**Kick-off: elbow and forearm brace for wear trials**

Our assistive-robotics group builds its own trial equipment. It needs an unpowered, self-aligning elbow and forearm brace to learn how a coupling can follow an arm without forcing it. We need three a year, for indoor use with some sweat and lint.

**Fit**
- It is worn on the outer side of a right arm, over a thin sleeve.
- The arm may be held at four places. Girths over the sleeve are 165–200 mm above the wrist, 220–280 mm below the elbow, 215–260 mm above the elbow and 265–340 mm at mid upper arm.
- The place below the elbow lies within 65 mm of the elbow's axis, and the wrist place 80–170 mm further on.
- The place above the elbow lies 45–90 mm from the axis. The mid-arm place is 110 mm higher. It only keeps the sleeve from creeping and must stay clear of moving parts.
- Nothing rigid may reach more than 60 mm past the middle of the wrist cuff, measured along the forearm, so that the hand stays free.

**Movement**
- The elbow must move from 0 to 130 degrees, and the wrist must turn 45 degrees each way.
- The brace must tolerate being put on 10 mm out of line with the elbow.
- For comparison runs, staff must be able to lock its movement along and around the upper arm, at any position, with a hand key while it is worn.

**Loads and mass**
- It must take a 10 N push across the forearm at the wrist cuff, and 1.35 N m at either end of the elbow's travel.
- The hand may hold 0.5 kg. The arm carries that, not the brace.
- Mass is 300 g at most.
- The wearer must be able to get out of it with one hand.

Our prototype workshop will build it. There is one technician, and no tooling may be made for a single part.

---

## What the arm asks of the brace

The elbow's axis wanders, and the brace will sit up to 10 mm off it. A plain hinge fixed to both limbs would then drag the forearm cuff by 2 × 10 × sin 65° = 18 mm at 130 degrees. No padding takes that, so the cuffs need free joints between them.

The 0.5 kg stays in the arm, so there is no drive, balancing spring, sensor or cable. The structure sees two loads:

- **10 N across the wrist cuff.** With both slides out, this cuff stands 244 mm from the elbow, which gives 2.4 N m there. If the elbow is free to swing, the cuff below it reacts with 10 × 244/54 = 45 N.
- **1.35 N m on the elbow's stops.**

## A chain of free joints

From the upper arm outward:

1. A rod slides and turns in a post on the cuff above the elbow.
2. A hinge lies over the elbow.
3. The forearm cuff hangs from a roll, a tilt and a swivel.
4. Two slides run along the forearm.
5. The wrist cuff has its own roll, tilt and swivel.

The rolls turn 90 degrees each way and the tilts 25 degrees. The swivels have no stop.

The mid-arm cuff is a plain plate, not joined to the rest. The rod's tip reaches at most 83 mm from the post's middle, so a 22 mm wide cuff 110 mm away clears it by about 16 mm.

| Choice | Taken | Rejected, and why |
|---|---|---|
| Forearm slide | Two 115 mm rails, one above the other | One rail. To reach 170 mm its tip must stand 164 mm from the forearm cuff. At the 80 mm setting that tip is 84 mm past the wrist cuff; the limit is 60 mm |
| Rod guide | Two dry PTFE-lined bushes, 20 mm apart | 4 mm ball bushes. They bear about 130 N at rest; the nearer bush sees 190 N |
| Elbow pivot | Two 684 ball bearings on an M4 bolt | The bolt running in bare nylon, which wears loose under a tilting load |

## Rod, bushes and lock

The rod is 4 mm hardened shafting with 63 mm of travel. It puts the post 38 to 101 mm from the elbow.

- **Bending:** with everything run out, the push acts 332 mm from the nearer bush. That is 3.3 N m on a section modulus of 6.3 mm³, or about 530 MPa, against roughly 750 MPa.
- **Deflection:** the free 65 mm of rod then bends by about 4 degrees. The rod is the most highly stressed piece.
- **Bushes:** with the elbow free, the hinge passes 45 − 10 = 35 N to the rod. 35 × (88 + 20)/20 = 190 N on 4 × 4 mm is 12 MPa, which is light for this lining.

The lock is a steel jaw that floats across the guide between the bushes, with the rod through its eye. An M4 screw pinches the rod against the eye, so the bushes carry none of the clamping force. At 1.2 N m the screw gives about 1500 N. With friction of 0.15 on two sides, that holds 450 N along the rod and 0.9 N m about it.

## Elbow hinge and its stops

An acetal hub carries the two bearings at 20 mm centres. The worst tilting moment of 2.4 N m puts 122 N on each. Spacer, inner rings and two collars form one metal stack, which a thumb nut tightens, so no nylon creeps in the clamped path.

The wing on the upper-arm side grips the hub with a ring at each end. Its flanks are the stops, at −5 and 145 degrees. When the arm is stretched, 1.35 N m at about 10 mm is 136 N on some 25 mm² of nylon: 5.5 MPa, against about 45 MPa. The bent end is milder: the throat's bevel offers a larger face, further from the axis.

## Rolls, tilts and swivels

- **Forearm roll:** a steel axle with a 5 mm journal carries two 685 bearings at 21 mm centres. The journal's root takes 10 N × 207 mm = 2.1 N m, or 168 MPa. The far bearing takes 97 N, against about 280 N. A pin in a notch ends the travel.
- **Swivels:** each has two thin MR128 bearings at 4.5 mm centres. With the roll free, the 45 N acts through the roll axis, 21.5 mm away. That gives 0.97 N m and about 240 N on the upper bearing, which is to be checked against its static rating and tested. If it falls short, a taller pedestal must set the two further apart.
- **Tilts:** a 3 mm pin runs through two cheeks, and flats on the cheeks meet the turntable.
- **Drag:** sponge washers at the rolls keep lint out and keep the barrels from flopping while the brace is put on.

## Two rails without broken end caps

The lower slide travels 63.5 mm and the upper 49 mm. The carriages' plastic return caps must not act as stops. The rail block therefore reaches past the lower carriage with an apron and a tongue, and a bent steel guard covers the upper carriage. Above the tongue, a nose on the block meets this guard 8 mm before the block's body would. Without it the upper rail's tip could stand about 65 mm past the wrist cuff, where 60 mm is allowed. Felt on the lower rail keeps the middle stage from running down.

With the slides out, the lower carriage takes 10 N × 108 mm = 1.1 N m sideways. That is to be checked against the supplier's rating.

## Cuffs that open with one hand

The plates are 22 mm wide and 3 mm thick, lined with 3 mm foam. Loop tape passes round a bar at each end, folds back on one side and closes with a 40 mm hook tab. The wearer peels the tab to get out. The four tail lengths cover girths of 150–220, 200–310, 195–290 and 240–380 mm, from the wrist up.

## Making three a year

Printing avoids tooling. Metal goes where there is high stress, a running fit or a clamped stack.

| Pieces | Material | Process and what it asks |
|---|---|---|
| Cuff plates | PETG | Filament printing on edge, so that layers run round the arch |
| Fork, wing, post and base, holder, barrel, bracket, rail block, pedestals | PA12 | Powder printing; critical seats are machined, and most threads are brass inserts |
| Keeper for the bolt's head | PETG | Filament printing |
| Axles, clamp jaw | 42CrMo4 | Turning, blackened |
| Bush carrier, turntables, thumb nut, sleeves, rail buffer | Aluminium 6061-T6 | Turning; turntables also milled |
| Hub, rod tip | Acetal | Turning |
| Hub spacer, collars | Stainless 303 | Turning |
| Rod | Hardened shafting | Ends worked, flat milled |
| Carriage guard | Stainless 304 | Cut from sheet and bent |
| Pads, drag washers, drag pad | Foam, felt | Cut from flat sheet |
| Straps, tabs | Loop and hook tape | Cut to length and sewn |

Guides, bearings, bushes, pins and screws are bought.

## Assembly and service

1. Press the bushes into their carrier and the carrier into the post, then drop in the jaw. Bolt the post to its base and the base to its cuff.
2. Fit the hub with its bearings and the wing with its rod. Put the hub into the fork, then press the collars through the ears from outside.
3. Fit the axle and holder, the lower rail, block and upper rail, then the bracket with the wrist barrel. Each rail gets its stops.
4. Pin on the cuff units, pass the rod through the post and screw on its tip.

A key reaches the screws of the three linked cuffs through holes in their pads. The hinge opens once the thumb nut and bolt are off and the collars are drawn from the ears. The guides need oil; the rod bushes run dry.

## Check against the brief

Four changes called for below are still to be drawn in the model that follows: a stronger lock, a longer cuff above the elbow, a shorter wing and a rod guide that drags less. All four hold up its release.

| Target | Verdict |
|---|---|
| Elbow 0–130° | To be tested: the hinge allows −5 to 145°, but the cuffs beside it may touch near 130°. Their gap is to be worked out with the post at 45 mm, and the plates' facing corners cut back if they meet |
| Forearm cuff within 65 mm of the axis | Met: 54 mm |
| Wrist cuff 80–170 mm further on | Met: 77.5 to 190 mm |
| Post 45–90 mm from the axis | Met: 38 to 101 mm |
| At most 60 mm past the wrist cuff | Met: 43.5 mm with the rails level, and 65 − 8 × cos 25° = 58 mm at full tilt. Without the rail block's nose it would be 51.5 mm and about 65 mm |
| Girths | Met by the straps; comfort to be tested |
| 10 mm out of line | Missed in part as drawn, the rest to be tested: about 4 mm is expected to be left for pads and sleeve. With the post at 45 mm the hinge can need 45 − 10 = 35 mm, but the rod stops at 38 mm, so the wing must lose 3 mm between the axis and the floor of its pocket for the rod guide |
| Wrist turn 45° each way | To be tested; 2 to 10 mm may be left over if the forearm cuff does not follow |
| 10 N push | Missed as drawn: the cuff above the elbow will rock; the forearm swivel's bearings are doubtful and to be tested |
| 1.35 N m at the stops | Stops hold; the same cuff is to be tested |
| Lock | Missed in part: holds the slide, but 10 N acting more than 90 mm off the rod's line can turn it. It must hold 10 N × 244 mm = 2.4 N m, which asks for a thicker rod, a firmer hold for it in the wing and a stronger clamp screw; their sizes are to be worked out, and cost larger bushes and some mass |
| Mid-arm cuff clear of moving parts | Met: about 16 mm, cuff square to the arm |
| 0.5 kg in the hand | Met: the free joints leave it to the arm |
| Sweat and lint | To be tested |
| 300 g | To be weighed; estimate 250 to 265 g as drawn, which leaves 35 g at the least for the thicker rod and the longer cuff |
| One-handed release | To be tested |

The weakest spot is the grip on the upper arm. One 22 mm cuff reacts up to 3.5 N m, or 160 N at its edges, and will rock on the sleeve first. Its plate must reach further toward the shoulder and take a second strap; the length is to be worked out from the pressure on the arm, and adds mass. The plain bushes also drag: with the rod 15 mm out, 10 N across the hinge costs about 5 N of sliding force at a friction of 0.1. Run right out, with 35 N there, it costs (190 + 154) × 0.1 = 34 N. That can force the arm, so it stays open: a wider bush spacing or a guide with less friction is to be worked out before release. This is a trial coupling, not a splint.

design.py (build123d, millimetres) builds the pieces and their assembly, and ends with product, the parts list, where each made piece names the folder of its shop programs. Part 1 of 2:

FILE: design.py
"""Self-aligning elbow and forearm brace: four cuffs and a chain of free joints that the wearer's arm moves."""

from collections import namedtuple
from math import acos, asin, cos, degrees, radians, sin

from build123d import *


# ---------------------------------------------------------------- pose, as worn
ROD_HEIGHT = 112.7
FLEXION, FULL_EXTENSION, FULL_FLEXION = 27, -5, 145
POST_LEAN = 32
FOREARM_ROLL, WRIST_ROLL, ROLL_LIMIT = 32, 18, 90
FOREARM_TILT, WRIST_TILT, TILT_LIMIT = -6, -5, 25
FOREARM_SWIVEL, WRIST_SWIVEL = -18, -16
TOP_CUFF_AT, TOP_CUFF_RISE, TOP_CUFF_TURN, TOP_CUFF_LEAN = (145, 12, -2), -14, -20, 10

# ---------------------------------------------------------------- standard parts
# Ball bearings: bore, outside, width, the rings' facing diameters, and the housing's shoulder
Bearing = namedtuple("Bearing", "bore d w inner_d outer_bore shoulder_d")
B684, B685, MR128 = Bearing(4, 9, 4, 5.6, 6, 7.5), Bearing(5, 11, 5, 6.9, 7.3, 9.6), Bearing(8, 12, 3.5, 9.2, 10.6, 11)
THIN_BALL_D, THIN_BALL_CIRCLE, THIN_BALL_PLAY = 1.2, 10, 0.04  # of the MR128
SEAT_PRESS, JOURNAL_PLAY = 0.05, 0.01  # an outer ring in plastic, and an inner ring on metal
BUSH_D, BUSH_L, BUSH_PLAY, BUSH_PRESS = 5.5, 4, 0.03, 0.03  # wrapped plain bush ISO 3547 for a 4 mm shaft, in an H7 seat
CLIP_GROOVE_D, CLIP_D, CLIP_T, CLIP_GROOVE_W = 2.3, 6, 0.6, 0.65  # DIN 6799
M1_6, M2, M3, M4 = 1.6, 2, 3, 4
PITCH = {M1_6: 0.35, M2: 0.4, M3: 0.5, M4: 0.7}
CLEARANCE = {M2: 2.4, M3: 3.4}
HEAD_ROOM = {M2: 4.4, M3: 6}
SUNK_HEAD_D = {M2: 4.5, M3: 6.7}  # ISO 10642
INSERT_D = {M2: 3, M3: 4}
INSERT_L, SHORT_INSERT_L, INSERT_ROOM = 4, 3, 0.6
STOP_WASHER, AXLE_WASHER, STEM_WASHER = (6, 2.2, 0.8), (7, 3.2, 0.5), (9, 3.2, 0.8)  # outside, bore, thickness
WAVE_WASHER = (9, 4.3, 0.5)  # DIN 137
SET_SCREW_L, INSERT_BOSS_D = 5, 8
END_SCREW_L, END_THREAD, END_DRILLED = 6, 6.5, 7.5  # M3, in the end of each axle and stem
PIN_L, PIN_RIDGE = 12, 0.05  # grooved pins ISO 8741 in holes of their nominal size
EDGE, LEAD_IN, SOFT_EDGE = 0.3, 0.4, 1.5
PRINT_PLAY = 0.3  # on each side of what lies or runs against a printed face

RAIL_W, RAIL_H, RAIL_PITCH, RAIL_END, RAIL_HOLES = 7, 4.8, 15, 5, 8
RAIL_HOLE_D, RAIL_SINK_D, RAIL_SINK, RACE_Z, RACE_DEPTH = 2.5, 4.5, 2.5, 3.3, 0.6
RAIL_L = 2 * RAIL_END + (RAIL_HOLES - 1) * RAIL_PITCH
CARRIAGE_L, CARRIAGE_STEEL_L, CARRIAGE_W, GUIDE_H, CARRIAGE_LIFT = 23.5, 13.5, 17, 8, 1.5
CARRIAGE_SCREWS, CARRIAGE_THREAD, GUIDE_PLAY, SEAL_T = (8, 12), 2.5, 0.04, 0.8
CAP_SCREW_Y, CAP_SCREW_Z, CAP_SCREW_L, CAP_SCREW_HEAD_D, CAP_SCREW_SUNK, CAP_THREAD = 6, 4, 6, 2.8, 1, 3
RAIL_SEAT_W = RAIL_W + 0.02  # machined, so that its flanks take a rail's side load

# ---------------------------------------------------------------- cuffs: radius of the sleeved arm, half angle of the plate
SMALL, MEDIUM, LARGE = (34, 59), (43, 48), (51, 45)
CUFF_W, CUFF_T, CUFF_CORNER = 22, 3, 3
RIB_ANGLES, RIB_R, RIB_H = (29, 37), 2, 0.8
PAD_T, PAD_W, PAD_KEY_HOLE_D = 3, 21, 4
CROWN_T, CROWN_SCREW_Y, CROWN_ROOM_D, CROWN_ROOM_H = 4, 9.5, 10, 2.8
SLOT_L, SLOT_W, SLOT_BAR = 11, 2.5, 7
STRAP_W, STRAP_T, STRAP_PLAY, SEWN_LAP = 10, 1.5, 0.05, 15
TAIL_GRIP, TAB_L, TAB_T = 5, 40, 1
# With these tails the whole tab lies on loops at girths of 150 to 220, 200 to 310, 195 to 290 and 240 to 380 mm; the last two end behind the arm
WRIST_TAIL, FOREARM_TAIL, POST_TAIL, TOP_TAIL = 50, 80, 115, 100
SADDLE_W, SADDLE_H, SADDLE_LIP_W, SADDLE_LIP_H, SADDLE_STEP = 26, 6, 2, 2, 3
CROWN_W = SADDLE_W - 2 * PRINT_PLAY
HAUNCH_DROP = SADDLE_LIP_H + 0.2  # a haunch at each foot of the crown, under the saddle's lip, backs the countersink

# ---------------------------------------------------------------- rolls: two 685 bearings on an axle whose spigot is pressed into the nylon
ROLL_GAP, ROLL_SUNK, HOLDER_STACK, WRIST_STACK = 1.5, 2, 26, 13
SPIGOT_D, SPIGOT_L, SPIGOT_PRESS, SOCKET_L = 6, 16, 0.03, 16.5
AXLE_FLANGE_D, AXLE_FLANGE_T, AXLE_NOSE_D = 8, 1, 6.8
AXLE_NOSE = ROLL_GAP + ROLL_SUNK
AXLE_GROOVE_D, AXLE_GROOVE_W, AXLE_GROOVE_AT, AXLE_BOSS_Y = 5, 3.2, 8.5, 7.5
ROLL_PIN_D, ROLL_PIN_R, ROLL_PIN_SUNK = 2.5, 7, 9
BARREL_LIP, DRAG_BORE, DRAG_T = 0.5, 10, 1.5

# ---------------------------------------------------------------- swivels: sizes from the tilt pin
TABLE_D, TABLE_T, TABLE_DROP, TABLE_GAP = 20, 2, 3.5, 0.5
EYE_D, EYE_W, STEM_SHOULDER_D, PEDESTAL_H, PEDESTAL_NECK_D = 7, 4.6, 9, 8, 17
CHEEK_W, CHEEK_HALF_L, CHEEK_R, CHEEK_FLAT = 12, 5, 3, 1.5
TILT_PIN_D, TILT_PIN_GRIP, TILT_PIN_L, TILT_HEAD_D, TILT_HEAD_H, CHEEK_BORE = 3, 12.3, 14, 5, 1, 3.03
CHEEK_GAP = EYE_W + 2 * PRINT_PLAY
STEM_DROP = TABLE_DROP + TABLE_T + TABLE_GAP
CROWN_DROP = STEM_DROP + PEDESTAL_H

# ---------------------------------------------------------------- forearm: x from the elbow, z from the roll axis
BARREL_D, BARREL_BORE = 19, 11.4
HOLDER_X, HOLDER_L, HOLDER_PIVOT, HOLDER_DROP = -35.5, 38.5, 18.5, 11.5
BED_W, BED_RIM, RIM_RUN_OUT = 12, 1.2, 3
HEAD_Z, HEAD_W, HEAD_L, HEAD_RUN, HEAD_R = 17.5, 18, 4.5, 11.5, 3
LOWER_RAIL_X, LOWER_RAIL_Z = -49.5, 12  # each rail has a stop screw in its last hole
BUFFER_D, BUFFER_T, BUFFER_SPIGOT_D, BUFFER_SPIGOT_L, BUFFER_BORE = 8, 1.5, 4.1, 2, 2.2
BLOCK_X, BLOCK_L, BLOCK_W, BLOCK_H, BLOCK_FLOOR = -98, 25, 18, 10, 3
BLOCK_Z = LOWER_RAIL_Z + GUIDE_H
BLOCK_SOCKET_W = RAIL_W + 0.3  # the gap is filled with epoxy, so that the flanks take the rail's side load
APRON_W, APRON_REACH, TONGUE_REACH = 11, 14, 20.5  # from the block's middle
APRON_Z = RAIL_H + PRINT_PLAY - GUIDE_H
FELT_X, FELT_L, FELT_T, FELT_SQUEEZE = -15.5, 6, 3, 0.4
FELT_Z = RAIL_H - FELT_SQUEEZE - GUIDE_H
UPPER_RAIL_X, UPPER_RAIL_Z = BLOCK_X + BLOCK_L / 2, BLOCK_Z + BLOCK_FLOOR
GUARD_L, GUARD_T, GUARD_Z = 25, 0.5, RAIL_H + 0.2
BRACKET_X, BRACKET_L, BRACKET_W, BRACKET_WALL, BRACKET_ROOF, BRACKET_SILL, BRACKET_R, BRACKET_TOP_R = -132.5, 22, 24, 3, 2.5, 9.8, 8, 2
BRACKET_Z = UPPER_RAIL_Z + GUIDE_H + GUARD_T
WRIST_X = BRACKET_X - BRACKET_L / 2 - ROLL_GAP
WRIST_L, WRIST_PIVOT, WRIST_DROP = 19, 13.5, 14.5

# ---------------------------------------------------------------- elbow: z from the roll axis
ROD_DROP = 9
HINGE_T = 12
EAR_T, UPPER_EAR_D, UPPER_EAR_Z, LOWER_EAR_D, LOWER_EAR_Z = 3.5, 22, 14, 28, -13
FORK_TOP, FORK_BOTTOM = UPPER_EAR_Z + EAR_T, LOWER_EAR_Z - EAR_T
FORK_BACK, FORK_THROAT, FORK_CORNER, FORK_HEEL, FORK_KEEL, FORK_BOSS_D = -29.5, -13, 3, 4, 5.5, 19
HUB_D, HUB_NECK_D, HUB_GAP, WING_RING_D, WING_RING_H = 15, 11.9, 0.5, 18, 3
HUB_BORE, HUB_RELIEF, LOWER_RING_BORE, UPPER_RING_BORE = 5.8, 0.5, 12, 15.05
STOP_WALL_BORE, STOP_WALL_H = WING_RING_D + 2 * PRINT_PLAY, 7
HUB_Z = LOWER_EAR_Z + HUB_GAP
HUB_L = UPPER_EAR_Z - LOWER_EAR_Z - 2 * HUB_GAP
EAR_BORE, COLLAR_NOSE, RING_FACE_D, SPACER_BORE = 6, 1.5, 5.5, 4.1
COLLAR_D, COLLAR_L = EAR_BORE + SEAT_PRESS, EAR_T + COLLAR_NOSE
HUB_SEAT = B684.w + COLLAR_NOSE - HUB_GAP
HUB_SPACER_L = HUB_L - 2 * HUB_SEAT
HUB_SCREWS, HUB_SCREW_L, HUB_SCREW_SEAT = (13, 19), 12, 15.5
SHAFT_FLATS, SHAFT_HEAD_H, SHAFT_L, SHAFT_THREAD = 7, 2.8, 45, 14  # hexagon bolt DIN 931
KNOB_D, KNOB_H, KNOB_NECK_D, KNOB_NECK_H = 12, 8.5, 9, 1
KEEPER_W, KEEPER_REACH, KEEPER_T, KEEPER_TONGUE_W, KEEPER_TONGUE_T, KEEPER_SCREW_X = 11.5, 3, 3, 5, 1.2, -8.5
KEEPER_FLATS = SHAFT_FLATS + 0.3  # a push fit on the DIN 931 M4 head, well inside its corners

# ---------------------------------------------------------------- upper arm: x from the elbow, z from the rod
WING_ROOT, WING_TOP_X, WING_WAIST, WING_NECK_X, WING_END, WING_CORNER = 6.5, 22, (24, 12), 18.5, 29.3, 3
ROD_D, ROD_X, ROD_L = 4, 9, 104
ROD_PRESS, ROD_FLAT_X, ROD_FLAT_W, ROD_FLAT, ROD_BOSS_Y, ROD_THREAD, ROD_DRILLED = 0.03, 17.5, 3.4, 1.5, 7, 6, 7.5
TIP_D, TIP_L, TIP_R = 6.5, 11, 1
TIP_CUP, TIP_SINK, TIP_SINK_D, TIP_SCREW_L = 3, 2.5, 4, 10
TIP_X = ROD_X + ROD_L - TIP_CUP
POST_L, POST_D, POST_GAP, POST_WEB, POST_FLARE_Z, FOOT_Z, FOOT_T, POST_SCREWS = 16, 15, 0.5, 10, -10, -21, 3, (14, 18)
POST_X = WING_END + POST_GAP + POST_L / 2
CARRIER_D, CARRIER_NOSE_D, CARRIER_NOSE, CARRIER_FLANGE_D, CARRIER_FLANGE_T = 10, 8, 7, 12, 1
CARRIER_L = CARRIER_NOSE + POST_L + CARRIER_FLANGE_T
CARRIER_X = POST_X - POST_L / 2 - CARRIER_NOSE
SLEEVE_D, SLEEVE_L, SLEEVE_BORE = 5, 7, 3.2
POST_SCREW_L, POST_SCREW_SUNK = 16, 3.4
# The clamp for a trial with the rod locked, on the back of the post. Lengths along it count from the rod's axis
CLAMP_AROUND, CLAMP_SEAT_D, CLAMP_BOSS_D, CLAMP_MOUTH, CLAMP_BACKED_OFF, CLAMP_SCREW_L = -22, 7, 12, 8, 0.5, 6
JAW_PLAY, JAW_BORE, JAW_HEEL, JAW_CHAMFER = 0.04, 4.2, 3.8, 0.5


# ================================================================ features that several pieces share
def facing(origin, outward):
    """The place of a hole's mouth or a screw's head, with z pointing out of the work."""
    return Plane(origin, z_dir=outward).location


def grid(size):
    """Four points on a centred rectangle."""
    return [(x * size[0] / 2, y * size[1] / 2) for x in (-1, 1) for y in (-1, 1)]


def turned(points):
    """Half section through (radius, z) points, to be revolved about Z."""
    with BuildSketch(Plane.XZ) as section:
        with BuildLine():
            Polyline(*points, close=True)
        make_face()
    return section.sketch


def hole(mouth, outward, d, depth):
    with Locations(facing(mouth, outward)):
        Cylinder(d / 2, depth, align=(Align.CENTER, Align.CENTER, Align.MAX), mode=Mode.SUBTRACT)


def seat(mouth, outward, d, depth):
    """A bore with a lead-in chamfer."""
    hole(mouth, outward, d, depth)
    with Locations(facing(mouth, outward)):
        Cone(d / 2, d / 2 + LEAD_IN, LEAD_IN, align=(Align.CENTER, Align.CENTER, Align.MAX), mode=Mode.SUBTRACT)


def bearing_seat(mouth, outward, bearing, sunk=0.0):
    seat(mouth, outward, bearing.d - SEAT_PRESS, sunk + bearing.w)


def end_thread(mouth, outward, d, tapped, drilled):
    hole(mouth, outward, d, tapped)
    hole(mouth, outward, d - PITCH[d], drilled)


def set_screw_seat(x, y):
    """Holes for an M3 insert and its set screw, which comes from +Y toward the axis X."""
    hole((x, y, 0), (0, 1, 0), INSERT_D[M3], INSERT_L + EDGE)
    hole((x, y, 0), (0, 1, 0), CLEARANCE[M3], y)


def tube(outer, bore, length):
    with BuildPart() as ring:
        with BuildSketch():
            Circle(outer / 2)
            Circle(bore / 2, mode=Mode.SUBTRACT)
        extrude(amount=length)
    return ring.part


# ================================================================ cuffs
def slot_angle(size):
    """Angle from the crown to the middle of the round edge that the strap wraps."""
    arm, half = size
    return half - degrees(SLOT_BAR / (arm + PAD_T + CUFF_T / 2))


def pad_angle(size):
    return slot_angle(size) - degrees((CUFF_T / 2 + SLOT_W) / (size[0] + PAD_T))


def crown_height(size):
    return size[0] + PAD_T + CROWN_T


def arch(inner, thick, half):
    """A ring sector about the arm's axis X, centred on +Z."""
    with BuildSketch(Plane.YZ) as sector:
        with BuildLine():
            a = CenterArc((0, 0), inner, 90 - half, 2 * half)
            b = CenterArc((0, 0), inner + thick, 90 - half, 2 * half)
            Line(a @ 0, b @ 0)
            Line(a @ 1, b @ 1)
        make_face()
    return sector.sketch


def cuff_plate(size, crowned=True):
    arm, half = size
    inner = arm + PAD_T
    with BuildPart() as plate:
        extrude(arch(inner, CUFF_T, half), CUFF_W / 2, both=True)
        fillet([e for e in plate.edges().filter_by(GeomType.LINE) if abs(e.length - CUFF_T) < 0.01], CUFF_CORNER)
        chamfer([e for wall in plate.faces().sort_by(SortBy.AREA)[-2:] for e in wall.edges()], LEAD_IN)
        for side in (-1, 1):
            with BuildSketch(Plane.YZ):
                with Locations(Rot(0, 0, -side * slot_angle(size)) * Pos(0, inner + CUFF_T / 2)):
                    with Locations((-side * (CUFF_T / 2 + SLOT_W + EDGE) / 2, 0)):
                        Rectangle(CUFF_T / 2 + SLOT_W - EDGE, 2 * CUFF_T)
                    Circle(CUFF_T / 2, mode=Mode.SUBTRACT)
            extrude(amount=SLOT_L / 2, both=True, mode=Mode.SUBTRACT)
        if crowned:
            top = crown_height(size)
            with BuildSketch(Plane.YZ):
                with Locations((0, top)):
                    Rectangle(CROWN_W, 2 * CROWN_T, align=(Align.CENTER, Align.MAX))
                with Locations((0, top - HAUNCH_DROP)):
                    Trapezoid(CROWN_W + 2 * CUFF_T, CUFF_T, 45, align=(Align.CENTER, Align.MAX))
                Circle(inner + CUFF_T / 2, mode=Mode.SUBTRACT)
            extrude(amount=CUFF_W / 2, both=True)
            hole((0, 0, top), (0, 0, 1), CROWN_ROOM_D, CROWN_ROOM_H)
            for y in (-CROWN_SCREW_Y, CROWN_SCREW_Y):
                with Locations(facing((0, y, inner), (0, 0, -1))):
                    CounterSinkHole(CLEARANCE[M3] / 2, SUNK_HEAD_D[M3] / 2, CROWN_T, 90)
    return plate.part


def key_hole_angle(size):
    return degrees(asin(CROWN_SCREW_Y / (size[0] + PAD_T / 2)))


def pad(size, crowned=True):
    """The lining. It covers the heads of the two cuff screws, which a key reaches through two holes."""
    with BuildPart() as foam:
        extrude(arch(size[0], PAD_T, pad_angle(size)), PAD_W / 2, both=True)
        if crowned:
            with Locations(*[Rot(side * key_hole_angle(size), 0, 0) * Pos(0, 0, size[0] + PAD_T / 2) for side in (-1, 1)]):
                Cylinder(PAD_KEY_HOLE_D / 2, 2 * PAD_T, mode=Mode.SUBTRACT)
    return foam.part


def strap_runs(size, tail):
    """The strap's centre line from under the arm to each end, as (radius, angle) arcs and (length, 0) straights.
    Toward +Y it climbs over its own short end and the plate's end, and goes in through the slot: the short end is sewn on the inside,
    so that there are loops right up to the slot. Toward -Y it comes out through the slot, and the tail folds back onto its hook tab."""
    arm, half = size
    middle, slot = arm + PAD_T + CUFF_T / 2, slot_angle(size)
    wrap = (CUFF_T + STRAP_T) / 2 + STRAP_PLAY
    under, over = middle - wrap, middle + wrap
    seam, landing = under + STRAP_T + STRAP_PLAY, under + STRAP_T + TAB_T
    step, rise, fall = acos((under - wrap) / (seam - wrap)), acos((seam - wrap) / middle), acos((landing - wrap) / middle)
    lap = degrees(SEWN_LAP / seam)
    tip = half + degrees(rise) + lap
    sewn = [(under, 180 - tip - degrees(step)), ((seam - wrap) * sin(step), 0), (wrap, degrees(step)), (seam, lap),
            (middle * sin(rise), 0), (wrap, degrees(rise)), (over, half - slot), (wrap, 180), (under, slot - tip)]
    free = [(under, 180 - slot), (wrap, -180), (over, slot - half), (wrap, -degrees(fall)), (middle * sin(fall), 0), (landing, -degrees(tail / landing))]
    return sewn, free


def strap(size, tail):
    """Loop tape, with the loops outward."""
    with BuildPart() as tape:
        with BuildSketch(Plane.YZ):
            with BuildLine():
                for side, run in zip((1, -1), strap_runs(size, tail)):
                    ends = []
                    for shift in (-STRAP_T / 2, STRAP_T / 2):
                        at, way = Vector(0, shift - run[0][0]), Vector(side, 0)
                        for amount, angle in run:
                            piece = JernArc(at, way, amount - shift * angle / abs(angle), side * angle) if angle else Line(at, at + way * amount)
                            at, way = piece @ 1, piece % 1
                        ends.append(at)
                    Line(*ends)
            make_face()
        extrude(amount=STRAP_W / 2, both=True)
    return tape.part


def tab_radius(size):
    return size[0] + PAD_T - STRAP_PLAY + TAB_T / 2


def tab_place(size, tail):
    """Under the tail's end, short of the bit that the fingers lift."""
    end = -sum(angle for _, angle in strap_runs(size, tail)[1])
    return Rot(end - degrees((TAIL_GRIP + TAB_L / 2) / tab_radius(size)), 0, 0)


def hook_tab(size):
    """Hook tape, sewn to the tail; its hooks grip the strap's loops wherever the tail lands."""
    middle = tab_radius(size)
    with BuildPart() as tab:
        extrude(arch(middle - TAB_T / 2, TAB_T, degrees(TAB_L / 2 / middle)), STRAP_W / 2, both=True)
    return tab.part


def make_wrist_cuff():
    return cuff_plate(SMALL)


def make_post_cuff():
    """The small plate, with two cross ribs on each flank."""
    with BuildPart() as plate:
        add(cuff_plate(SMALL))
        with BuildSketch(Plane.YZ):
            outer = SMALL[0] + PAD_T + CUFF_T
            with Locations(*[Rot(0, 0, side * angle) * Pos(0, outer + RIB_H - RIB_R) for side in (-1, 1) for angle in RIB_ANGLES]):
                Circle(RIB_R)
            Circle(outer - CUFF_T / 2, mode=Mode.SUBTRACT)
        extrude(amount=CUFF_W / 2 - LEAD_IN - EDGE, both=True)
    return plate.part


def make_forearm_cuff():
    return cuff_plate(MEDIUM)


def make_top_cuff():
    return cuff_plate(LARGE, crowned=False)


def make_small_pad():
    return pad(SMALL)


def make_medium_pad():
    return pad(MEDIUM)


def make_large_pad():
    return pad(LARGE, crowned=False)


def make_small_strap():
    return strap(SMALL, WRIST_TAIL)


def make_post_strap():
    return strap(SMALL, POST_TAIL)


def make_medium_strap():
    return strap(MEDIUM, FOREARM_TAIL)


def make_large_strap():
    return strap(LARGE, TOP_TAIL)


def make_small_tab():
    return hook_tab(SMALL)


def make_medium_tab():
    return hook_tab(MEDIUM)


def make_large_tab():
    return hook_tab(LARGE)


def saddle():
    """The stepped block that sits on a cuff's crown, with a lip down each side and two inserts from below."""
    half, out = SADDLE_W / 2, SADDLE_W / 2 + SADDLE_LIP_W
    with BuildPart() as block:
        with BuildSketch(Plane.YZ) as section:
            with BuildLine():
                Polyline((0, 0), (half, 0), (half, -SADDLE_LIP_H), (out, -SADDLE_LIP_H), (out, SADDLE_STEP), (half, SADDLE_STEP), (half, SADDLE_H), (0, SADDLE_H))
                mirror(about=Plane.YZ)
            make_face()
            fillet([v for v in section.vertices() if abs(v.X) > out - EDGE and v.Y > 0], SOFT_EDGE)
            fillet([v for v in section.vertices() if abs(v.X) > 1 and v.Y > SADDLE_H - 1], 1)
        extrude(amount=CUFF_W / 2, both=True)
        for y in (-CROWN_SCREW_Y, CROWN_SCREW_Y):
            hole((0, y, 0), (0, 0, -1), INSERT_D[M3], INSERT_L + INSERT_ROOM)
    return block.part


def make_pedestal():
    """An MR128 bearing goes in from each side, against the shoulder between them."""
    with BuildPart() as pedestal:
        add(saddle())
        with BuildSketch(Plane.XY.offset(SADDLE_H)):
            Circle(PEDESTAL_NECK_D / 2)
        extrude(amount=PEDESTAL_H - SADDLE_H)
        hole((0, 0, 0), (0, 0, -1), MR128.shoulder_d, PEDESTAL_H)
        bearing_seat((0, 0, 0), (0, 0, -1), MR128)
        bearing_seat((0, 0, PEDESTAL_H), (0, 0, 1), MR128)
    return pedestal.part


def make_post_base():
    with BuildPart() as base:
        add(saddle())
        for x, y in grid(POST_SCREWS):
            hole((x, y, 0), (0, 0, -1), HEAD_ROOM[M3], POST_SCREW_SUNK)
            hole((x, y, 0), (0, 0, -1), CLEARANCE[M3], SADDLE_H)
    return base.part


# ================================================================ swivels and rolls
def make_turntable():
    """Disc with an eye for the tilt pin above, and below a stem for two MR128 bearings, which a screw and washer keep on."""
    under, stem, rim, shoulder = -TABLE_DROP - TABLE_T, (MR128.bore - JOURNAL_PLAY) / 2, TABLE_D / 2, STEM_SHOULDER_D / 2
    with BuildPart() as table:
        with BuildSketch(Plane.XZ):
            with BuildLine():
                Polyline((0, EYE_D / 2), (0, -CROWN_DROP), (stem - EDGE, -CROWN_DROP), (stem, EDGE - CROWN_DROP), (stem, -STEM_DROP), (shoulder, -STEM_DROP),
                         (shoulder, under), (rim - EDGE, under), (rim, under + EDGE), (rim, -TABLE_DROP - EDGE), (rim - EDGE, -TABLE_DROP),
                         (EYE_D / 2, -TABLE_DROP), (EYE_D / 2, 0))
                CenterArc((0, 0), EYE_D / 2, 0, 90)
            make_face()
        revolve(axis=Axis.Z)
        with BuildSketch(Plane.XY.offset(-TABLE_DROP)):
            Rectangle(TABLE_D, TABLE_D)
            Rectangle(TABLE_D, EYE_W, mode=Mode.SUBTRACT)
        extrude(amount=TABLE_DROP + EYE_D, mode=Mode.SUBTRACT)
        seat((0, -EYE_W / 2, 0), (0, -1, 0), TILT_PIN_D, EYE_W)
        end_thread((0, 0, -CROWN_DROP), (0, 0, -1), M3, END_THREAD, END_DRILLED)
    return table.part


def rocker(pivot, drop):
    """Side view of the cheeks under a barrel. The flat at each lower corner lies on the turntable at that end of the tilt."""
    limit = radians(TILT_LIMIT)
    flat = [(x, -(TABLE_DROP - x * sin(limit)) / cos(limit)) for x in (CHEEK_HALF_L - CHEEK_FLAT, CHEEK_HALF_L)]
    half = [*flat, (CHEEK_HALF_L, drop - BARREL_D / 4)]
    with BuildSketch(Plane.XZ) as side:
        with Locations((-pivot, -drop)):
            Polygon(*half, *[(-x, z) for x, z in reversed(half)], align=None)
            Circle(CHEEK_R)
    return side.sketch


def roll_notch():
    """The room of the stop pin in a barrel's joint face; its flat ends meet the pin at the limits of the roll."""
    limit = radians(ROLL_LIMIT)
    apex = -ROLL_PIN_D / 2 / sin(limit)
    y, z = BARREL_D * sin(limit), apex + BARREL_D * cos(limit)
    with BuildSketch(Plane.YZ.offset(BARREL_LIP)) as notch:
        Circle(ROLL_PIN_R + ROLL_PIN_D / 2 + PRINT_PLAY)
        Polygon((0, apex), (-y, z), (-y, -BARREL_D), (y, -BARREL_D), (y, z), align=None, mode=Mode.SUBTRACT)
    return notch.sketch


def barrel(length, stack, pivot, drop, extra=None):
    """A roll housing along -X: two seats for 685 bearings, whose far faces lie stack apart, a stop notch and the cheeks of the tilt."""
    with BuildPart() as housing:
        with BuildSketch(Plane.YZ.offset(BARREL_LIP)):
            Circle(BARREL_D / 2)
        extrude(amount=-length - BARREL_LIP)
        chamfer(housing.edges().filter_by(GeomType.CIRCLE), LEAD_IN)
        extrude(rocker(pivot, drop), CHEEK_W / 2, both=True)
        if extra:
            add(extra)
        with BuildSketch(Plane.XZ):
            with Locations((-pivot, -drop + EYE_D / 2 + LEAD_IN)):
                RectangleRounded(2 * EYE_D, 2 * EYE_D, SOFT_EDGE, align=(Align.CENTER, Align.MAX))
        extrude(amount=CHEEK_GAP / 2, both=True, mode=Mode.SUBTRACT)
        seat((-pivot, -CHEEK_W / 2, -drop), (0, -1, 0), CHEEK_BORE, CHEEK_W)
        hole((0, 0, 0), (1, 0, 0), B685.shoulder_d, length)
        bearing_seat((BARREL_LIP, 0, 0), (1, 0, 0), B685, BARREL_LIP + ROLL_SUNK)
        seat((-length, 0, 0), (-1, 0, 0), BARREL_BORE, length - ROLL_SUNK - stack - LEAD_IN)
        bearing_seat((-ROLL_SUNK - stack - LEAD_IN, 0, 0), (-1, 0, 0), B685, LEAD_IN)
        extrude(roll_notch(), -BARREL_LIP - ROLL_SUNK, mode=Mode.SUBTRACT)
    return housing.part


def make_wrist_barrel():
    return barrel(WRIST_L, WRIST_STACK, WRIST_PIVOT, WRIST_DROP)


def rail_hole(rail_x, number):
    """X of a rail's hole, counted from 0 at the elbow end."""
    return rail_x - RAIL_END - number * RAIL_PITCH


def make_round_holder():
    """The long barrel, with a close channel for the size 7 rail and a head that covers the rail's end."""
    rail_end = LOWER_RAIL_X - HOLDER_X
    face = rail_end + PRINT_PLAY
    with BuildPart() as top:
        with BuildSketch(Plane.XZ):
            Polygon((face, 0), (face + HEAD_RUN, 0), (face + HEAD_RUN, BARREL_D / 2 - 2), (face + HEAD_L, HEAD_Z), (face, HEAD_Z), align=None)
        extrude(amount=HEAD_W / 2, both=True)
        with BuildSketch(Plane.YZ):
            RectangleRounded(HEAD_W, 2 * HEAD_Z, HEAD_R)
        extrude(amount=-HOLDER_L, mode=Mode.INTERSECT)
        with BuildSketch(Plane.YZ.offset(face)):
            RectangleRounded(BED_W, LOWER_RAIL_Z + BED_RIM, 1, align=(Align.CENTER, Align.MIN))
            with Locations((0, LOWER_RAIL_Z)):
                Rectangle(RAIL_SEAT_W, RAIL_H, align=(Align.CENTER, Align.MIN), mode=Mode.SUBTRACT)
        extrude(amount=-(HOLDER_L + face - 1))
        with Locations((face, 0, LOWER_RAIL_Z)):
            Box(RIM_RUN_OUT, BED_W, BED_RIM, align=(Align.MAX, Align.CENTER, Align.MIN), mode=Mode.SUBTRACT)
    with BuildPart() as holder:
        add(barrel(HOLDER_L, HOLDER_STACK, HOLDER_PIVOT, HOLDER_DROP, top.part))
        for number in (0, 1):
            hole((rail_hole(rail_end, number), 0, LOWER_RAIL_Z), (0, 0, 1), INSERT_D[M2], INSERT_L + INSERT_ROOM)
    return holder.part


def roll_axle(stack):
    """Z = 0 is the back of the flange. The plain spigot takes the bending, and has a groove for a set screw where that is half spent;
    the nose bears on an inner ring, and the journal's end is tapped M3."""
    spigot, groove, journal, end = SPIGOT_D / 2, AXLE_GROOVE_D / 2, (B685.bore - JOURNAL_PLAY) / 2, AXLE_NOSE + stack
    low, high = -AXLE_GROOVE_AT - AXLE_GROOVE_W / 2, -AXLE_GROOVE_AT + AXLE_GROOVE_W / 2
    with BuildPart() as axle:
        revolve(turned([(0, -SPIGOT_L), (spigot - LEAD_IN, -SPIGOT_L), (spigot, LEAD_IN - SPIGOT_L), (spigot, low), (groove, low), (groove, high), (spigot, high),
                        (spigot, 0), (AXLE_FLANGE_D / 2, 0), (AXLE_FLANGE_D / 2, AXLE_FLANGE_T), (AXLE_NOSE_D / 2, AXLE_FLANGE_T), (AXLE_NOSE_D / 2, AXLE_NOSE),
                        (journal, AXLE_NOSE), (journal, end - EDGE), (journal - EDGE, end), (0, end)]), Axis.Z)
        end_thread((0, 0, end), (0, 0, 1), M3, END_THREAD, END_DRILLED)
    return axle.part


def make_axle():
    return roll_axle(HOLDER_STACK)


def make_wrist_axle():
    return roll_axle(WRIST_STACK)


def make_drag_washer():
    """Sponge rubber, squeezed by a third: it keeps lint out, and keeps a barrel from flopping while the brace is put on."""
    with BuildPart() as washer:
        with BuildSketch():
            Circle(BARREL_D / 2)
            Circle(DRAG_BORE / 2, mode=Mode.SUBTRACT)
            with Locations((ROLL_PIN_R, 0)):
                Circle(ROLL_PIN_D / 2, mode=Mode.SUBTRACT)
        extrude(amount=DRAG_T)
    return washer.part


def axle_socket(x):
    """Holes for a roll axle's spigot, its set screw and its stop pin, in a face that looks along -X."""
    seat((x, 0, 0), (-1, 0, 0), SPIGOT_D - SPIGOT_PRESS, SOCKET_L)
    hole((x + AXLE_GROOVE_AT, 2 * AXLE_BOSS_Y, 0), (0, 1, 0), HEAD_ROOM[M3], AXLE_BOSS_Y)
    set_screw_seat(x + AXLE_GROOVE_AT, AXLE_BOSS_Y)
    hole((x, 0, ROLL_PIN_R), (-1, 0, 0), ROLL_PIN_D, ROLL_PIN_SUNK)


# ================================================================ telescopic slide
def make_rail_block():
    """Sits on the lower size 7 carriage and holds the end of the upper rail in its socket.
    An apron and a tongue reach down past the return caps and meet the stops; the tongue holds the drag pad.
    The nose above the tongue stops the upper slide early on its way in, so that the upper rail stays clear of the hand."""
    with BuildPart() as block:
        Box(BLOCK_L, BLOCK_W, BLOCK_H, align=(Align.CENTER, Align.CENTER, Align.MIN))
        fillet(block.edges().filter_by(Axis.X).group_by(Axis.Z)[-1], LEAD_IN)
        with BuildSketch(Plane.XZ):
            with Locations((-TONGUE_REACH, APRON_Z)):
                Rectangle(TONGUE_REACH + APRON_REACH, BLOCK_FLOOR - APRON_Z, align=Align.MIN)
                Rectangle(TONGUE_REACH, BLOCK_H - APRON_Z, align=Align.MIN)
            Rectangle(CARRIAGE_L + 2 * PRINT_PLAY, GUIDE_H, align=(Align.CENTER, Align.MAX), mode=Mode.SUBTRACT)
        extrude(amount=APRON_W / 2, both=True)
        with BuildSketch(Plane.XY.offset(FELT_Z + FELT_T)):
            with Locations((FELT_X - FELT_L / 2 - PRINT_PLAY, 0)):
                Rectangle(2 * FELT_L, RAIL_W + 2 * PRINT_PLAY, align=(Align.MIN, Align.CENTER))
        extrude(amount=-FELT_T, mode=Mode.SUBTRACT)
        with BuildSketch(Plane.YZ):
            with Locations((0, BLOCK_FLOOR)):
                Rectangle(BLOCK_SOCKET_W, RAIL_H + 2 * PRINT_PLAY, align=(Align.CENTER, Align.MIN))
        extrude(amount=TONGUE_REACH, both=True, mode=Mode.SUBTRACT)
        with BuildSketch(Plane.YZ.offset(-TONGUE_REACH)):
            with Locations((0, BLOCK_FLOOR + RAIL_H / 2 + PRINT_PLAY)):
                Rectangle(BLOCK_SOCKET_W + 2 * LEAD_IN, RAIL_H + 2 * PRINT_PLAY)
        extrude(amount=LEAD_IN, taper=45, mode=Mode.SUBTRACT)
        with Locations(*[(x, y, BLOCK_H) for x, y in grid(CARRIAGE_SCREWS)]):
            CounterSinkHole(CLEARANCE[M2] / 2, SUNK_HEAD_D[M2] / 2, BLOCK_H, 90)
        with Locations(*[(rail_hole(BLOCK_L / 2, number), 0, BLOCK_H) for number in (0, 1)]):
            CounterBoreHole(INSERT_D[M2] / 2, HEAD_ROOM[M2] / 2, BLOCK_H - BLOCK_FLOOR, BLOCK_H)
    return block.part


def make_drag_pad():
    """Oiled felt that rubs on the lower rail, so that the middle stage doesn't run down under its own weight."""
    with BuildPart() as felt:
        Box(FELT_L, RAIL_W, FELT_T, align=(Align.CENTER, Align.CENTER, Align.MIN))
    return felt.part


def make_carriage_guard():
    """Clamped on the upper size 7 carriage; its turned-down ends meet the stops before the return caps do."""
    with BuildPart() as guard:
        with BuildSketch(Plane.XZ) as side:
            with Locations((0, GUARD_Z)):
                Rectangle(GUARD_L, GUIDE_H + GUARD_T - GUARD_Z, align=(Align.CENTER, Align.MIN))
                Rectangle(GUARD_L - 2 * GUARD_T, GUIDE_H - GUARD_Z, align=(Align.CENTER, Align.MIN), mode=Mode.SUBTRACT)
            fillet(side.vertices().group_by(Axis.Y)[1], GUARD_T)
            fillet(side.vertices().group_by(Axis.Y)[-1], 2 * GUARD_T)
        extrude(amount=CARRIAGE_W / 2, both=True)
        for x, y in grid(CARRIAGE_SCREWS):
            hole((x, y, GUIDE_H + GUARD_T), (0, 0, 1), CLEARANCE[M2], GUARD_T)
    return guard.part


def make_hanging_bracket():
    """A frame round both rails: its roof lies on the guard of the upper carriage, its foot carries the wrist axle."""
    top = BRACKET_Z + BRACKET_ROOF
    with BuildPart() as bracket:
        with BuildSketch(Plane.YZ) as section:
            with Locations((0, top)):
                Rectangle(BRACKET_W, top + BARREL_D / 2, align=(Align.CENTER, Align.MAX))
            fillet(section.vertices().group_by(Axis.Y)[0], BRACKET_R)
            fillet(section.vertices().group_by(Axis.Y)[-1], BRACKET_TOP_R)
            with Locations((0, BRACKET_Z)):
                Rectangle(BRACKET_W - 2 * BRACKET_WALL, BRACKET_Z - BRACKET_SILL, align=(Align.CENTER, Align.MAX), mode=Mode.SUBTRACT)
        extrude(amount=BRACKET_L / 2, both=True)
        chamfer([edge for end in bracket.faces().filter_by(Axis.X) for edge in end.outer_wire().edges()], LEAD_IN)
        for x, y in grid(CARRIAGE_SCREWS):
            hole((x, y, top), (0, 0, 1), CLEARANCE[M2], BRACKET_ROOF)
        axle_socket(-BRACKET_L / 2)
    return bracket.part


def make_rail_buffer():
    """The lower slide's inner stop. Its flange clamps the rail metal on metal; its spigot lies free in the counterbore."""
    with BuildPart() as buffer:
        revolve(turned([(BUFFER_BORE / 2, -BUFFER_SPIGOT_L), (BUFFER_SPIGOT_D / 2 - EDGE, -BUFFER_SPIGOT_L), (BUFFER_SPIGOT_D / 2, EDGE - BUFFER_SPIGOT_L),
                        (BUFFER_SPIGOT_D / 2, 0), (BUFFER_D / 2, 0), (BUFFER_D / 2, BUFFER_T), (BUFFER_BORE / 2, BUFFER_T)]), Axis.Z)
    return buffer.part


# ================================================================ elbow
def make_fork():
    """The forearm side of the hinge: a keeled back with the roll axle's boss, and two ears for the shaft.
    The wing's flanks are the elbow's stops: bent, one lies on the throat's bevel; stretched, the other on the end of the low wall."""
    boss_face = HOLDER_X + ROLL_GAP
    with BuildPart() as fork:
        with BuildSketch(Plane.YZ.offset(FORK_BACK)) as section:
            with Locations((0, FORK_BOTTOM)):
                Rectangle(HINGE_T, FORK_TOP - FORK_BOTTOM, align=(Align.CENTER, Align.MIN))
            fillet(section.vertices().group_by(Axis.Y)[0], FORK_KEEL)
            fillet(section.vertices().group_by(Axis.Y)[-1], SOFT_EDGE)
        extrude(amount=-FORK_BACK)
        with BuildSketch(Plane.XZ) as side:
            with Locations((FORK_BACK, FORK_BOTTOM)):
                Rectangle(-FORK_BACK, FORK_TOP - FORK_BOTTOM, align=Align.MIN)
            low, high = side.vertices().group_by(Axis.X)[0].sort_by(Axis.Y)
            fillet(high, FORK_CORNER)
            fillet(side.vertices().sort_by_distance(low)[0], FORK_HEEL)
        extrude(amount=HINGE_T, both=True, mode=Mode.INTERSECT)
        with BuildSketch(Plane.XY.offset(LOWER_EAR_Z)):
            Polygon((FORK_THROAT, -HINGE_T / 3), (FORK_THROAT - HINGE_T / 3, -2 * HINGE_T / 3), (1, -HINGE_T), (1, HINGE_T),
                    (FORK_THROAT - HINGE_T / 3, 2 * HINGE_T / 3), (FORK_THROAT, HINGE_T / 3), align=None)
        extrude(amount=UPPER_EAR_Z - LOWER_EAR_Z, mode=Mode.SUBTRACT)
        for d, z0, z1 in ((UPPER_EAR_D, UPPER_EAR_Z, FORK_TOP), (LOWER_EAR_D, FORK_BOTTOM, LOWER_EAR_Z)):
            with BuildSketch(Plane.XY.offset(z0)):
                Circle(d / 2)
            extrude(amount=z1 - z0)
        with BuildSketch(Plane.YZ.offset(boss_face)):
            Circle(FORK_BOSS_D / 2)
        extrude(amount=FORK_BACK - boss_face)
        with BuildSketch(Plane.YZ.offset(FORK_BACK)):
            Circle(FORK_BOSS_D / 2)
        extrude(amount=FORK_BOSS_D / 4, taper=45)
        with BuildSketch(Plane.XZ):
            with Locations((boss_face + AXLE_GROOVE_AT, 0)):
                Circle(INSERT_BOSS_D / 2)
        extrude(amount=-AXLE_BOSS_Y)
        with BuildSketch(Plane.XY.offset(LOWER_EAR_Z)):
            Circle(LOWER_EAR_D / 2)
            with Locations((FORK_THROAT, 0)):
                Rectangle(HINGE_T, HINGE_T)
            Circle(STOP_WALL_BORE / 2, mode=Mode.SUBTRACT)
            with Locations((0, -HINGE_T / 3)):
                Rectangle(2 * LOWER_EAR_D, LOWER_EAR_D, align=(Align.CENTER, Align.MAX), mode=Mode.SUBTRACT)
        extrude(amount=STOP_WALL_H)
        with BuildSketch(Plane.XY.offset(LOWER_EAR_Z)):
            with Locations(Rot(0, 0, -FULL_EXTENSION), Rot(0, 0, -FULL_FLEXION)):
                Rectangle(WING_END, HINGE_T, align=(Align.MIN, Align.CENTER))
        extrude(amount=UPPER_EAR_Z - LOWER_EAR_Z, mode=Mode.SUBTRACT)
        axle_socket(boss_face)
        seat((0, 0, FORK_TOP), (0, 0, 1), EAR_BORE, EAR_T)
        seat((0, 0, FORK_BOTTOM), (0, 0, -1), EAR_BORE, EAR_T)
        hole((KEEPER_SCREW_X, 0, FORK_BOTTOM), (0, 0, -1), INSERT_D[M2], EAR_T)
    return fork.part


def make_hub():
    """A seat for a 684 bearing at each end, a neck below, a bore that centres the spacer, and two M2 threads for the wing."""
    r, s, neck, relief = HUB_D / 2, (B684.d - SEAT_PRESS) / 2, HUB_NECK_D / 2, HUB_SEAT + HUB_RELIEF
    end = [(HUB_BORE / 2, relief), (B684.shoulder_d / 2, relief), (B684.shoulder_d / 2, HUB_SEAT), (s, HUB_SEAT), (s, EDGE), (s + EDGE, 0)]
    outside = [(neck - EDGE, 0), (neck, EDGE), (neck, WING_RING_H), (r - EDGE, WING_RING_H), (r, WING_RING_H + EDGE), (r, HUB_L - EDGE), (r - EDGE, HUB_L)]
    with BuildPart() as hub:
        revolve(turned([*end, *outside, *[(x, HUB_L - z) for x, z in reversed(end)]]), Axis.Z)
        for z in HUB_SCREWS:
            hole((r, 0, z), (1, 0, 0), M2, r)
    return hub.part


def make_hub_spacer():
    return tube(RING_FACE_D, SPACER_BORE, HUB_SPACER_L)


def make_collar():
    """Pressed through an ear from outside once the hub is in the fork, until its nose meets a bearing's inner ring."""
    bore, r, nose = SPACER_BORE / 2, COLLAR_D / 2, RING_FACE_D / 2
    with BuildPart() as collar:
        revolve(turned([(bore, 0), (r, 0), (r, EAR_T - LEAD_IN), (nose, EAR_T), (nose, COLLAR_L), (bore, COLLAR_L)]), Axis.Z)
    return collar.part


def make_thumb_nut():
    """Knurled; it draws collars, inner rings and spacer together, steel on steel, over a wave washer that keeps it tight."""
    r, top = KNOB_D / 2, KNOB_NECK_H + KNOB_H
    with BuildPart() as nut:
        revolve(turned([(M4 / 2, 0), (KNOB_NECK_D / 2, 0), (KNOB_NECK_D / 2, KNOB_NECK_H), (r - LEAD_IN, KNOB_NECK_H), (r, KNOB_NECK_H + LEAD_IN),
                        (r, top - LEAD_IN), (r - LEAD_IN, top), (M4 / 2, top)]), Axis.Z)
    return nut.part


def make_keeper():
    """The tab under the fork that holds the shaft's head by its flats."""
    with BuildPart() as keeper:
        with BuildSketch():
            with Locations((KEEPER_REACH / 2, 0)):
                SlotCenterToCenter(KEEPER_REACH, KEEPER_W)
        extrude(amount=-KEEPER_T)
        with BuildSketch():
            with Locations((KEEPER_SCREW_X / 2, 0)):
                SlotCenterToCenter(-KEEPER_SCREW_X, KEEPER_TONGUE_W)
        extrude(amount=-KEEPER_TONGUE_T)
        with BuildSketch():
            RegularPolygon(KEEPER_FLATS / 2, 6, major_radius=False)
        extrude(amount=-KEEPER_T, mode=Mode.SUBTRACT)
        hole((KEEPER_SCREW_X, 0, 0), (0, 0, 1), CLEARANCE[M2], KEEPER_T)
    return keeper.part


def make_wing():
    """The upper-arm side of the hinge: saddled on the hub, it narrows to a neck that holds the rod and takes in the nose of the bush carrier.
    A ring round each end of the hub leads the force of the stops, and the tilt of the forearm, straight to the bearings."""
    bottom, r = HUB_Z + ROD_DROP, HINGE_T / 2
    top = bottom + HUB_L
    with BuildPart() as wing:
        with BuildSketch(Plane.XZ) as side:
            with BuildLine():
                Polyline((WING_END, r), (WING_END, -r), (WING_NECK_X, -r), (WING_NECK_X, bottom), (WING_ROOT, bottom), (WING_ROOT, top), (WING_TOP_X, top), WING_WAIST)
                TangentArc(WING_WAIST, (WING_END, r), tangent=Vector(WING_WAIST) - Vector(WING_TOP_X, top))
            make_face()
            fillet(side.vertices().sort_by_distance((WING_TOP_X, top, 0))[0], WING_CORNER)
        extrude(amount=r, both=True)
        with BuildSketch(Plane.YZ) as section:
            with Locations((0, -r)):
                Rectangle(HINGE_T, top + r, align=(Align.CENTER, Align.MIN))
            fillet(section.vertices().group_by(Axis.Y)[0], r - SOFT_EDGE)
            fillet(section.vertices().group_by(Axis.Y)[-1], SOFT_EDGE)
        extrude(amount=WING_END, mode=Mode.INTERSECT)
        for z in (bottom, top - WING_RING_H):
            with BuildSketch(Plane.XY.offset(z)):
                Circle(WING_RING_D / 2)
            extrude(amount=WING_RING_H)
        with BuildSketch(Plane.XZ):
            with Locations((ROD_FLAT_X, 0)):
                Circle(INSERT_BOSS_D / 2)
        extrude(amount=-ROD_BOSS_Y)
        seat((0, 0, top), (0, 0, 1), UPPER_RING_BORE, WING_RING_H)
        hole((0, 0, top), (0, 0, 1), HUB_D, HUB_L - WING_RING_H)
        hole((0, 0, top), (0, 0, 1), LOWER_RING_BORE, HUB_L)
        with Locations(*[facing((WING_END, 0, bottom + z), (1, 0, 0)) for z in HUB_SCREWS]):
            CounterBoreHole(CLEARANCE[M2] / 2, HEAD_ROOM[M2] / 2, WING_END - HUB_SCREW_SEAT, WING_END)
        seat((WING_END, 0, 0), (1, 0, 0), CARRIER_NOSE_D + 2 * PRINT_PLAY, WING_END - CARRIER_X)
        seat((CARRIER_X, 0, 0), (1, 0, 0), ROD_D - ROD_PRESS, CARRIER_X - ROD_X)
        set_screw_seat(ROD_FLAT_X, ROD_BOSS_Y)
    return wing.part


# ================================================================ rod slide
def make_rod():
    """Hardened, ground and chromed 4 h6 shafting. Z = 0 is the end in the wing, with a flat for the set screw; the other end is tapped M2 for the tip."""
    with BuildPart() as rod:
        Cylinder(ROD_D / 2, ROD_L, align=(Align.CENTER, Align.CENTER, Align.MIN))
        chamfer(rod.edges().filter_by(GeomType.CIRCLE), EDGE)
        with Locations((0, ROD_FLAT, ROD_FLAT_X - ROD_X)):
            Box(ROD_D, ROD_D, ROD_FLAT_W, align=(Align.CENTER, Align.MIN, Align.CENTER), mode=Mode.SUBTRACT)
        end_thread((0, 0, ROD_L), (0, 0, 1), M2, ROD_THREAD, ROD_DRILLED)
    return rod.part

def make_rod_tip():
    """Cupped over the rod's end and captive under a sunk screw, it guards the end and keeps the rod in the post."""
    with BuildPart() as tip:
        Cylinder(TIP_D / 2, TIP_L, align=(Align.CENTER, Align.CENTER, Align.MIN))
        fillet(tip.edges().sort_by(Axis.Z)[-1], TIP_R)
        hole((0, 0, 0), (0, 0, -1), ROD_D + SEAT_PRESS, TIP_CUP)
        hole((0, 0, 0), (0, 0, -1), CLEARANCE[M2], TIP_L)
        hole((0, 0, TIP_L), (0, 0, 1), TIP_SINK_D, TIP_SINK)
    return tip.part


def clamp_place():
    """On the rod's axis in the middle of the post, with z along the clamp's screw and out toward its socket."""
    return Rot(CLAMP_AROUND - 90, 0, 0)


def make_rod_post():
    """A round head for the bush carrier, on a web that flares to a four-bolt foot. The clamp's boss is behind."""
    half, sole = POST_L / 2, FOOT_Z + FOOT_T
    with BuildPart() as post:
        with BuildSketch(Plane.YZ):
            Circle(POST_D / 2)
        extrude(amount=half, both=True)
        with BuildSketch(Plane.XZ):
            with BuildLine():
                Polyline((0, 0), (half, 0), (half, POST_FLARE_Z))
                TangentArc((half, POST_FLARE_Z), (CUFF_W / 2, sole), tangent=(0, -1))
                Line((CUFF_W / 2, sole), (0, sole))
                mirror(about=Plane.YZ)
            make_face()
        extrude(amount=POST_WEB / 2, both=True)
        with BuildSketch(Plane.XY.offset(FOOT_Z)):
            RectangleRounded(CUFF_W, SADDLE_W - 1, CUFF_CORNER)
            with Locations(*grid(POST_SCREWS)):
                Circle(CLEARANCE[M3] / 2, mode=Mode.SUBTRACT)
        extrude(amount=FOOT_T)
        with BuildSketch(clamp_place()):
            Circle(CLAMP_BOSS_D / 2)
        extrude(amount=CLAMP_MOUTH)
        seat((half, 0, 0), (1, 0, 0), CARRIER_D - SEAT_PRESS, POST_L)
        mouth = Plane(clamp_place() * Pos(0, 0, CLAMP_MOUTH))
        seat(mouth.origin, mouth.z_dir, CLAMP_SEAT_D + 2 * PRINT_PLAY, CLAMP_MOUTH)
    return post.part


def make_bush_carrier():
    """Pressed into the post up to its flange. One reamed bore holds a plain bush at each end; the nose reaches into the wing, so that
    the two lie far enough apart to take the rod's tilt. The cross hole between them guides the clamp's jaw. Z = 0 is the end of the nose."""
    bore, nose, body, flange = BUSH_D / 2, CARRIER_NOSE_D / 2, CARRIER_D / 2, CARRIER_FLANGE_D / 2
    shoulder = CARRIER_NOSE + POST_L
    with BuildPart() as carrier:
        revolve(turned([(bore, EDGE), (bore + EDGE, 0), (nose - EDGE, 0), (nose, EDGE), (nose, CARRIER_NOSE), (body - LEAD_IN, CARRIER_NOSE),
                        (body, CARRIER_NOSE + LEAD_IN), (body, shoulder), (flange, shoulder), (flange, CARRIER_L - EDGE), (flange - EDGE, CARRIER_L),
                        (bore + EDGE, CARRIER_L), (bore, CARRIER_L - EDGE)]), Axis.Z)
        hole((0, body, POST_X - CARRIER_X), (0, 1, 0), CLAMP_SEAT_D, CARRIER_D)
    return carrier.part


def make_clamp_jaw():
    """A plug that floats across the bush carrier, with the rod through its eye. Its M4 screw pinches the rod against the eye's far side,
    at any slide and turn, and the bushes take none of that force. Z = 0 is the rod's axis."""
    r = (CLAMP_SEAT_D - JAW_PLAY) / 2
    with BuildPart() as jaw:
        revolve(turned([(0, -JAW_HEEL), (r - JAW_CHAMFER, -JAW_HEEL), (r, JAW_CHAMFER - JAW_HEEL), (r, CLAMP_MOUTH - EDGE), (r - EDGE, CLAMP_MOUTH),
                        (0, CLAMP_MOUTH)]), Axis.Z)
        for side in (-1, 1):
            seat((side * r, 0, 0), (side, 0, 0), JAW_BORE, r)
        hole((0, 0, CLAMP_MOUTH), (0, 0, 1), M4, CLAMP_MOUTH)
    return jaw.part


def make_post_sleeve():
    return tube(SLEEVE_D, SLEEVE_BORE, SLEEVE_L)


# ================================================================ bought parts
def rail_section(play=0.0):
    """The rail's outline with a ball race down each flank, grown by play."""
    side, top = RAIL_W / 2 + play, RAIL_H + play
    with BuildSketch(Plane.YZ) as section:
        with BuildLine():
            Polyline((0, 0), (side, 0), (side, RACE_Z - RACE_DEPTH), (side - RACE_DEPTH, RACE_Z), (side, RACE_Z + RACE_DEPTH), (side, top), (0, top))
            mirror(about=Plane.YZ)
        make_face()
    return section.sketch


def make_rail():
    with BuildPart() as rail:
        extrude(rail_section(), RAIL_L, dir=(-1, 0, 0))
        with Locations(*[(rail_hole(0, number), 0, RAIL_H) for number in range(RAIL_HOLES)]):
            CounterBoreHole(RAIL_HOLE_D / 2, RAIL_SINK_D / 2, RAIL_SINK, RAIL_H)
    return rail.part


def make_carriage():
    with BuildPart() as carriage:
        with Locations((0, 0, CARRIAGE_LIFT)):
            Box(CARRIAGE_STEEL_L, CARRIAGE_W, GUIDE_H - CARRIAGE_LIFT, align=(Align.CENTER, Align.CENTER, Align.MIN))
        chamfer(carriage.edges().filter_by(Axis.X), EDGE)
        extrude(rail_section(GUIDE_PLAY), CARRIAGE_L, both=True, mode=Mode.SUBTRACT)
        for x, y in grid(CARRIAGE_SCREWS):
            hole((x, y, GUIDE_H), (0, 0, 1), M2, CARRIAGE_THREAD)
        for x, y in grid((CARRIAGE_STEEL_L, 2 * CAP_SCREW_Y)):
            hole((x, y, CAP_SCREW_Z), (x, 0, 0), M1_6, CAP_THREAD)
    return carriage.part


def make_return_cap():
    """The carriage's ball return, with its end wiper."""
    with BuildPart() as cap:
        for start, end, inset in ((CARRIAGE_STEEL_L / 2, CARRIAGE_L / 2 - SEAL_T, 0.2), (CARRIAGE_L / 2 - SEAL_T, CARRIAGE_L / 2, 0.5)):
            with BuildSketch(Plane.YZ.offset(start)):
                with Locations((0, CARRIAGE_LIFT)):
                    RectangleRounded(CARRIAGE_W - 2 * inset, GUIDE_H - CARRIAGE_LIFT - inset, 0.5, align=(Align.CENTER, Align.MIN))
            extrude(amount=end - start)
        extrude(rail_section(GUIDE_PLAY), CARRIAGE_L, both=True, mode=Mode.SUBTRACT)
        with Locations(*[facing((CARRIAGE_L / 2, y, CAP_SCREW_Z), (1, 0, 0)) for y in (-CAP_SCREW_Y, CAP_SCREW_Y)]):
            CounterBoreHole(M1_6 / 2 + 0.1, CAP_SCREW_HEAD_D / 2 + 0.1, CAP_SCREW_SUNK, CARRIAGE_L)
    return cap.part


def make_return_cap_screw():
    r = CAP_SCREW_HEAD_D / 2
    return screw(M1_6, CAP_SCREW_L, [(M1_6 / 2, 0), (r, 0), (r, 0.5), (r - EDGE, 0.8)], -1.6, 0.5)


def make_inner_ring(bearing):
    return tube(bearing.inner_d, bearing.bore, bearing.w)


def make_outer_ring(bearing):
    with BuildPart() as ring:
        add(tube(bearing.d, bearing.outer_bore, bearing.w))
        chamfer(ring.edges().filter_by(GeomType.CIRCLE).group_by(SortBy.RADIUS)[-1], 0.15)
    return ring.part


def make_thin_inner_ring():
    with BuildPart() as ring:
        add(make_inner_ring(MR128))
        with Locations((0, 0, MR128.w / 2)):
            Torus(THIN_BALL_CIRCLE / 2, THIN_BALL_D / 2 + THIN_BALL_PLAY, mode=Mode.SUBTRACT)
    return ring.part


def make_thin_outer_ring():
    with BuildPart() as ring:
        add(make_outer_ring(MR128))
        with Locations((0, 0, MR128.w / 2)):
            Torus(THIN_BALL_CIRCLE / 2, THIN_BALL_D / 2)
    return ring.part


def make_rod_bush():
    """Steel-backed and lined with PTFE; it runs dry."""
    with BuildPart() as bush:
        add(tube(BUSH_D + BUSH_PRESS, ROD_D + BUSH_PLAY, BUSH_L))
        chamfer(bush.edges().filter_by(GeomType.CIRCLE).group_by(SortBy.RADIUS)[-1], EDGE)
    return bush.part


def make_elbow_shaft():
    """Z = 0 is the face of the head, which lies in the keeper; both bearings sit on the plain shank."""
    with BuildPart() as shaft:
        Cylinder(M4 / 2, SHAFT_L, align=(Align.CENTER, Align.CENTER, Align.MIN))
        chamfer(shaft.edges().sort_by(Axis.Z)[-1], LEAD_IN)
        with BuildSketch():
            RegularPolygon(SHAFT_FLATS / 2, 6, major_radius=False)
        extrude(amount=-SHAFT_HEAD_H)
    return shaft.part


def screw(d, length, head, key, key_depth):
    """Head given as (radius, z) points from the shank outward; a hexagon socket, or a cross recess if key is negative."""
    tip, top = 0.6 * PITCH[d], head[-1][1]
    with BuildPart() as part:
        revolve(turned([(0, -length), (d / 2 - tip, -length), (d / 2, tip - length), *head, (0, top)]), Axis.Z)
        with BuildSketch(Plane.XY.offset(top)):
            if key > 0:
                RegularPolygon(key / 2, 6, major_radius=False)
            else:
                Rectangle(-key, -key / 4)
                Rectangle(-key / 4, -key)
        extrude(amount=-key_depth, mode=Mode.SUBTRACT)
    return part.part


def make_m2_cap_screw(length):
    return screw(M2, length, [(1, 0), (1.9, 0), (1.9, 1.8), (1.75, 2)], 1.5, 1.1)


def make_m3_cap_screw(length):
    return screw(M3, length, [(1.5, 0), (2.75, 0), (2.75, 2.7), (2.5, 3)], 2.5, 1.6)


def make_m2_pan_screw(length):
    return screw(M2, length, [(1, 0), (2, 0), (2, 0.7), (1.7, 1.25), (1.2, 1.6)], -2, 0.9)


def make_m3_button_screw(length):
    return screw(M3, length, [(1.5, 0), (2.85, 0), (2.85, 0.3), (2.3, 1.05), (1.3, 1.65)], 2, 1)
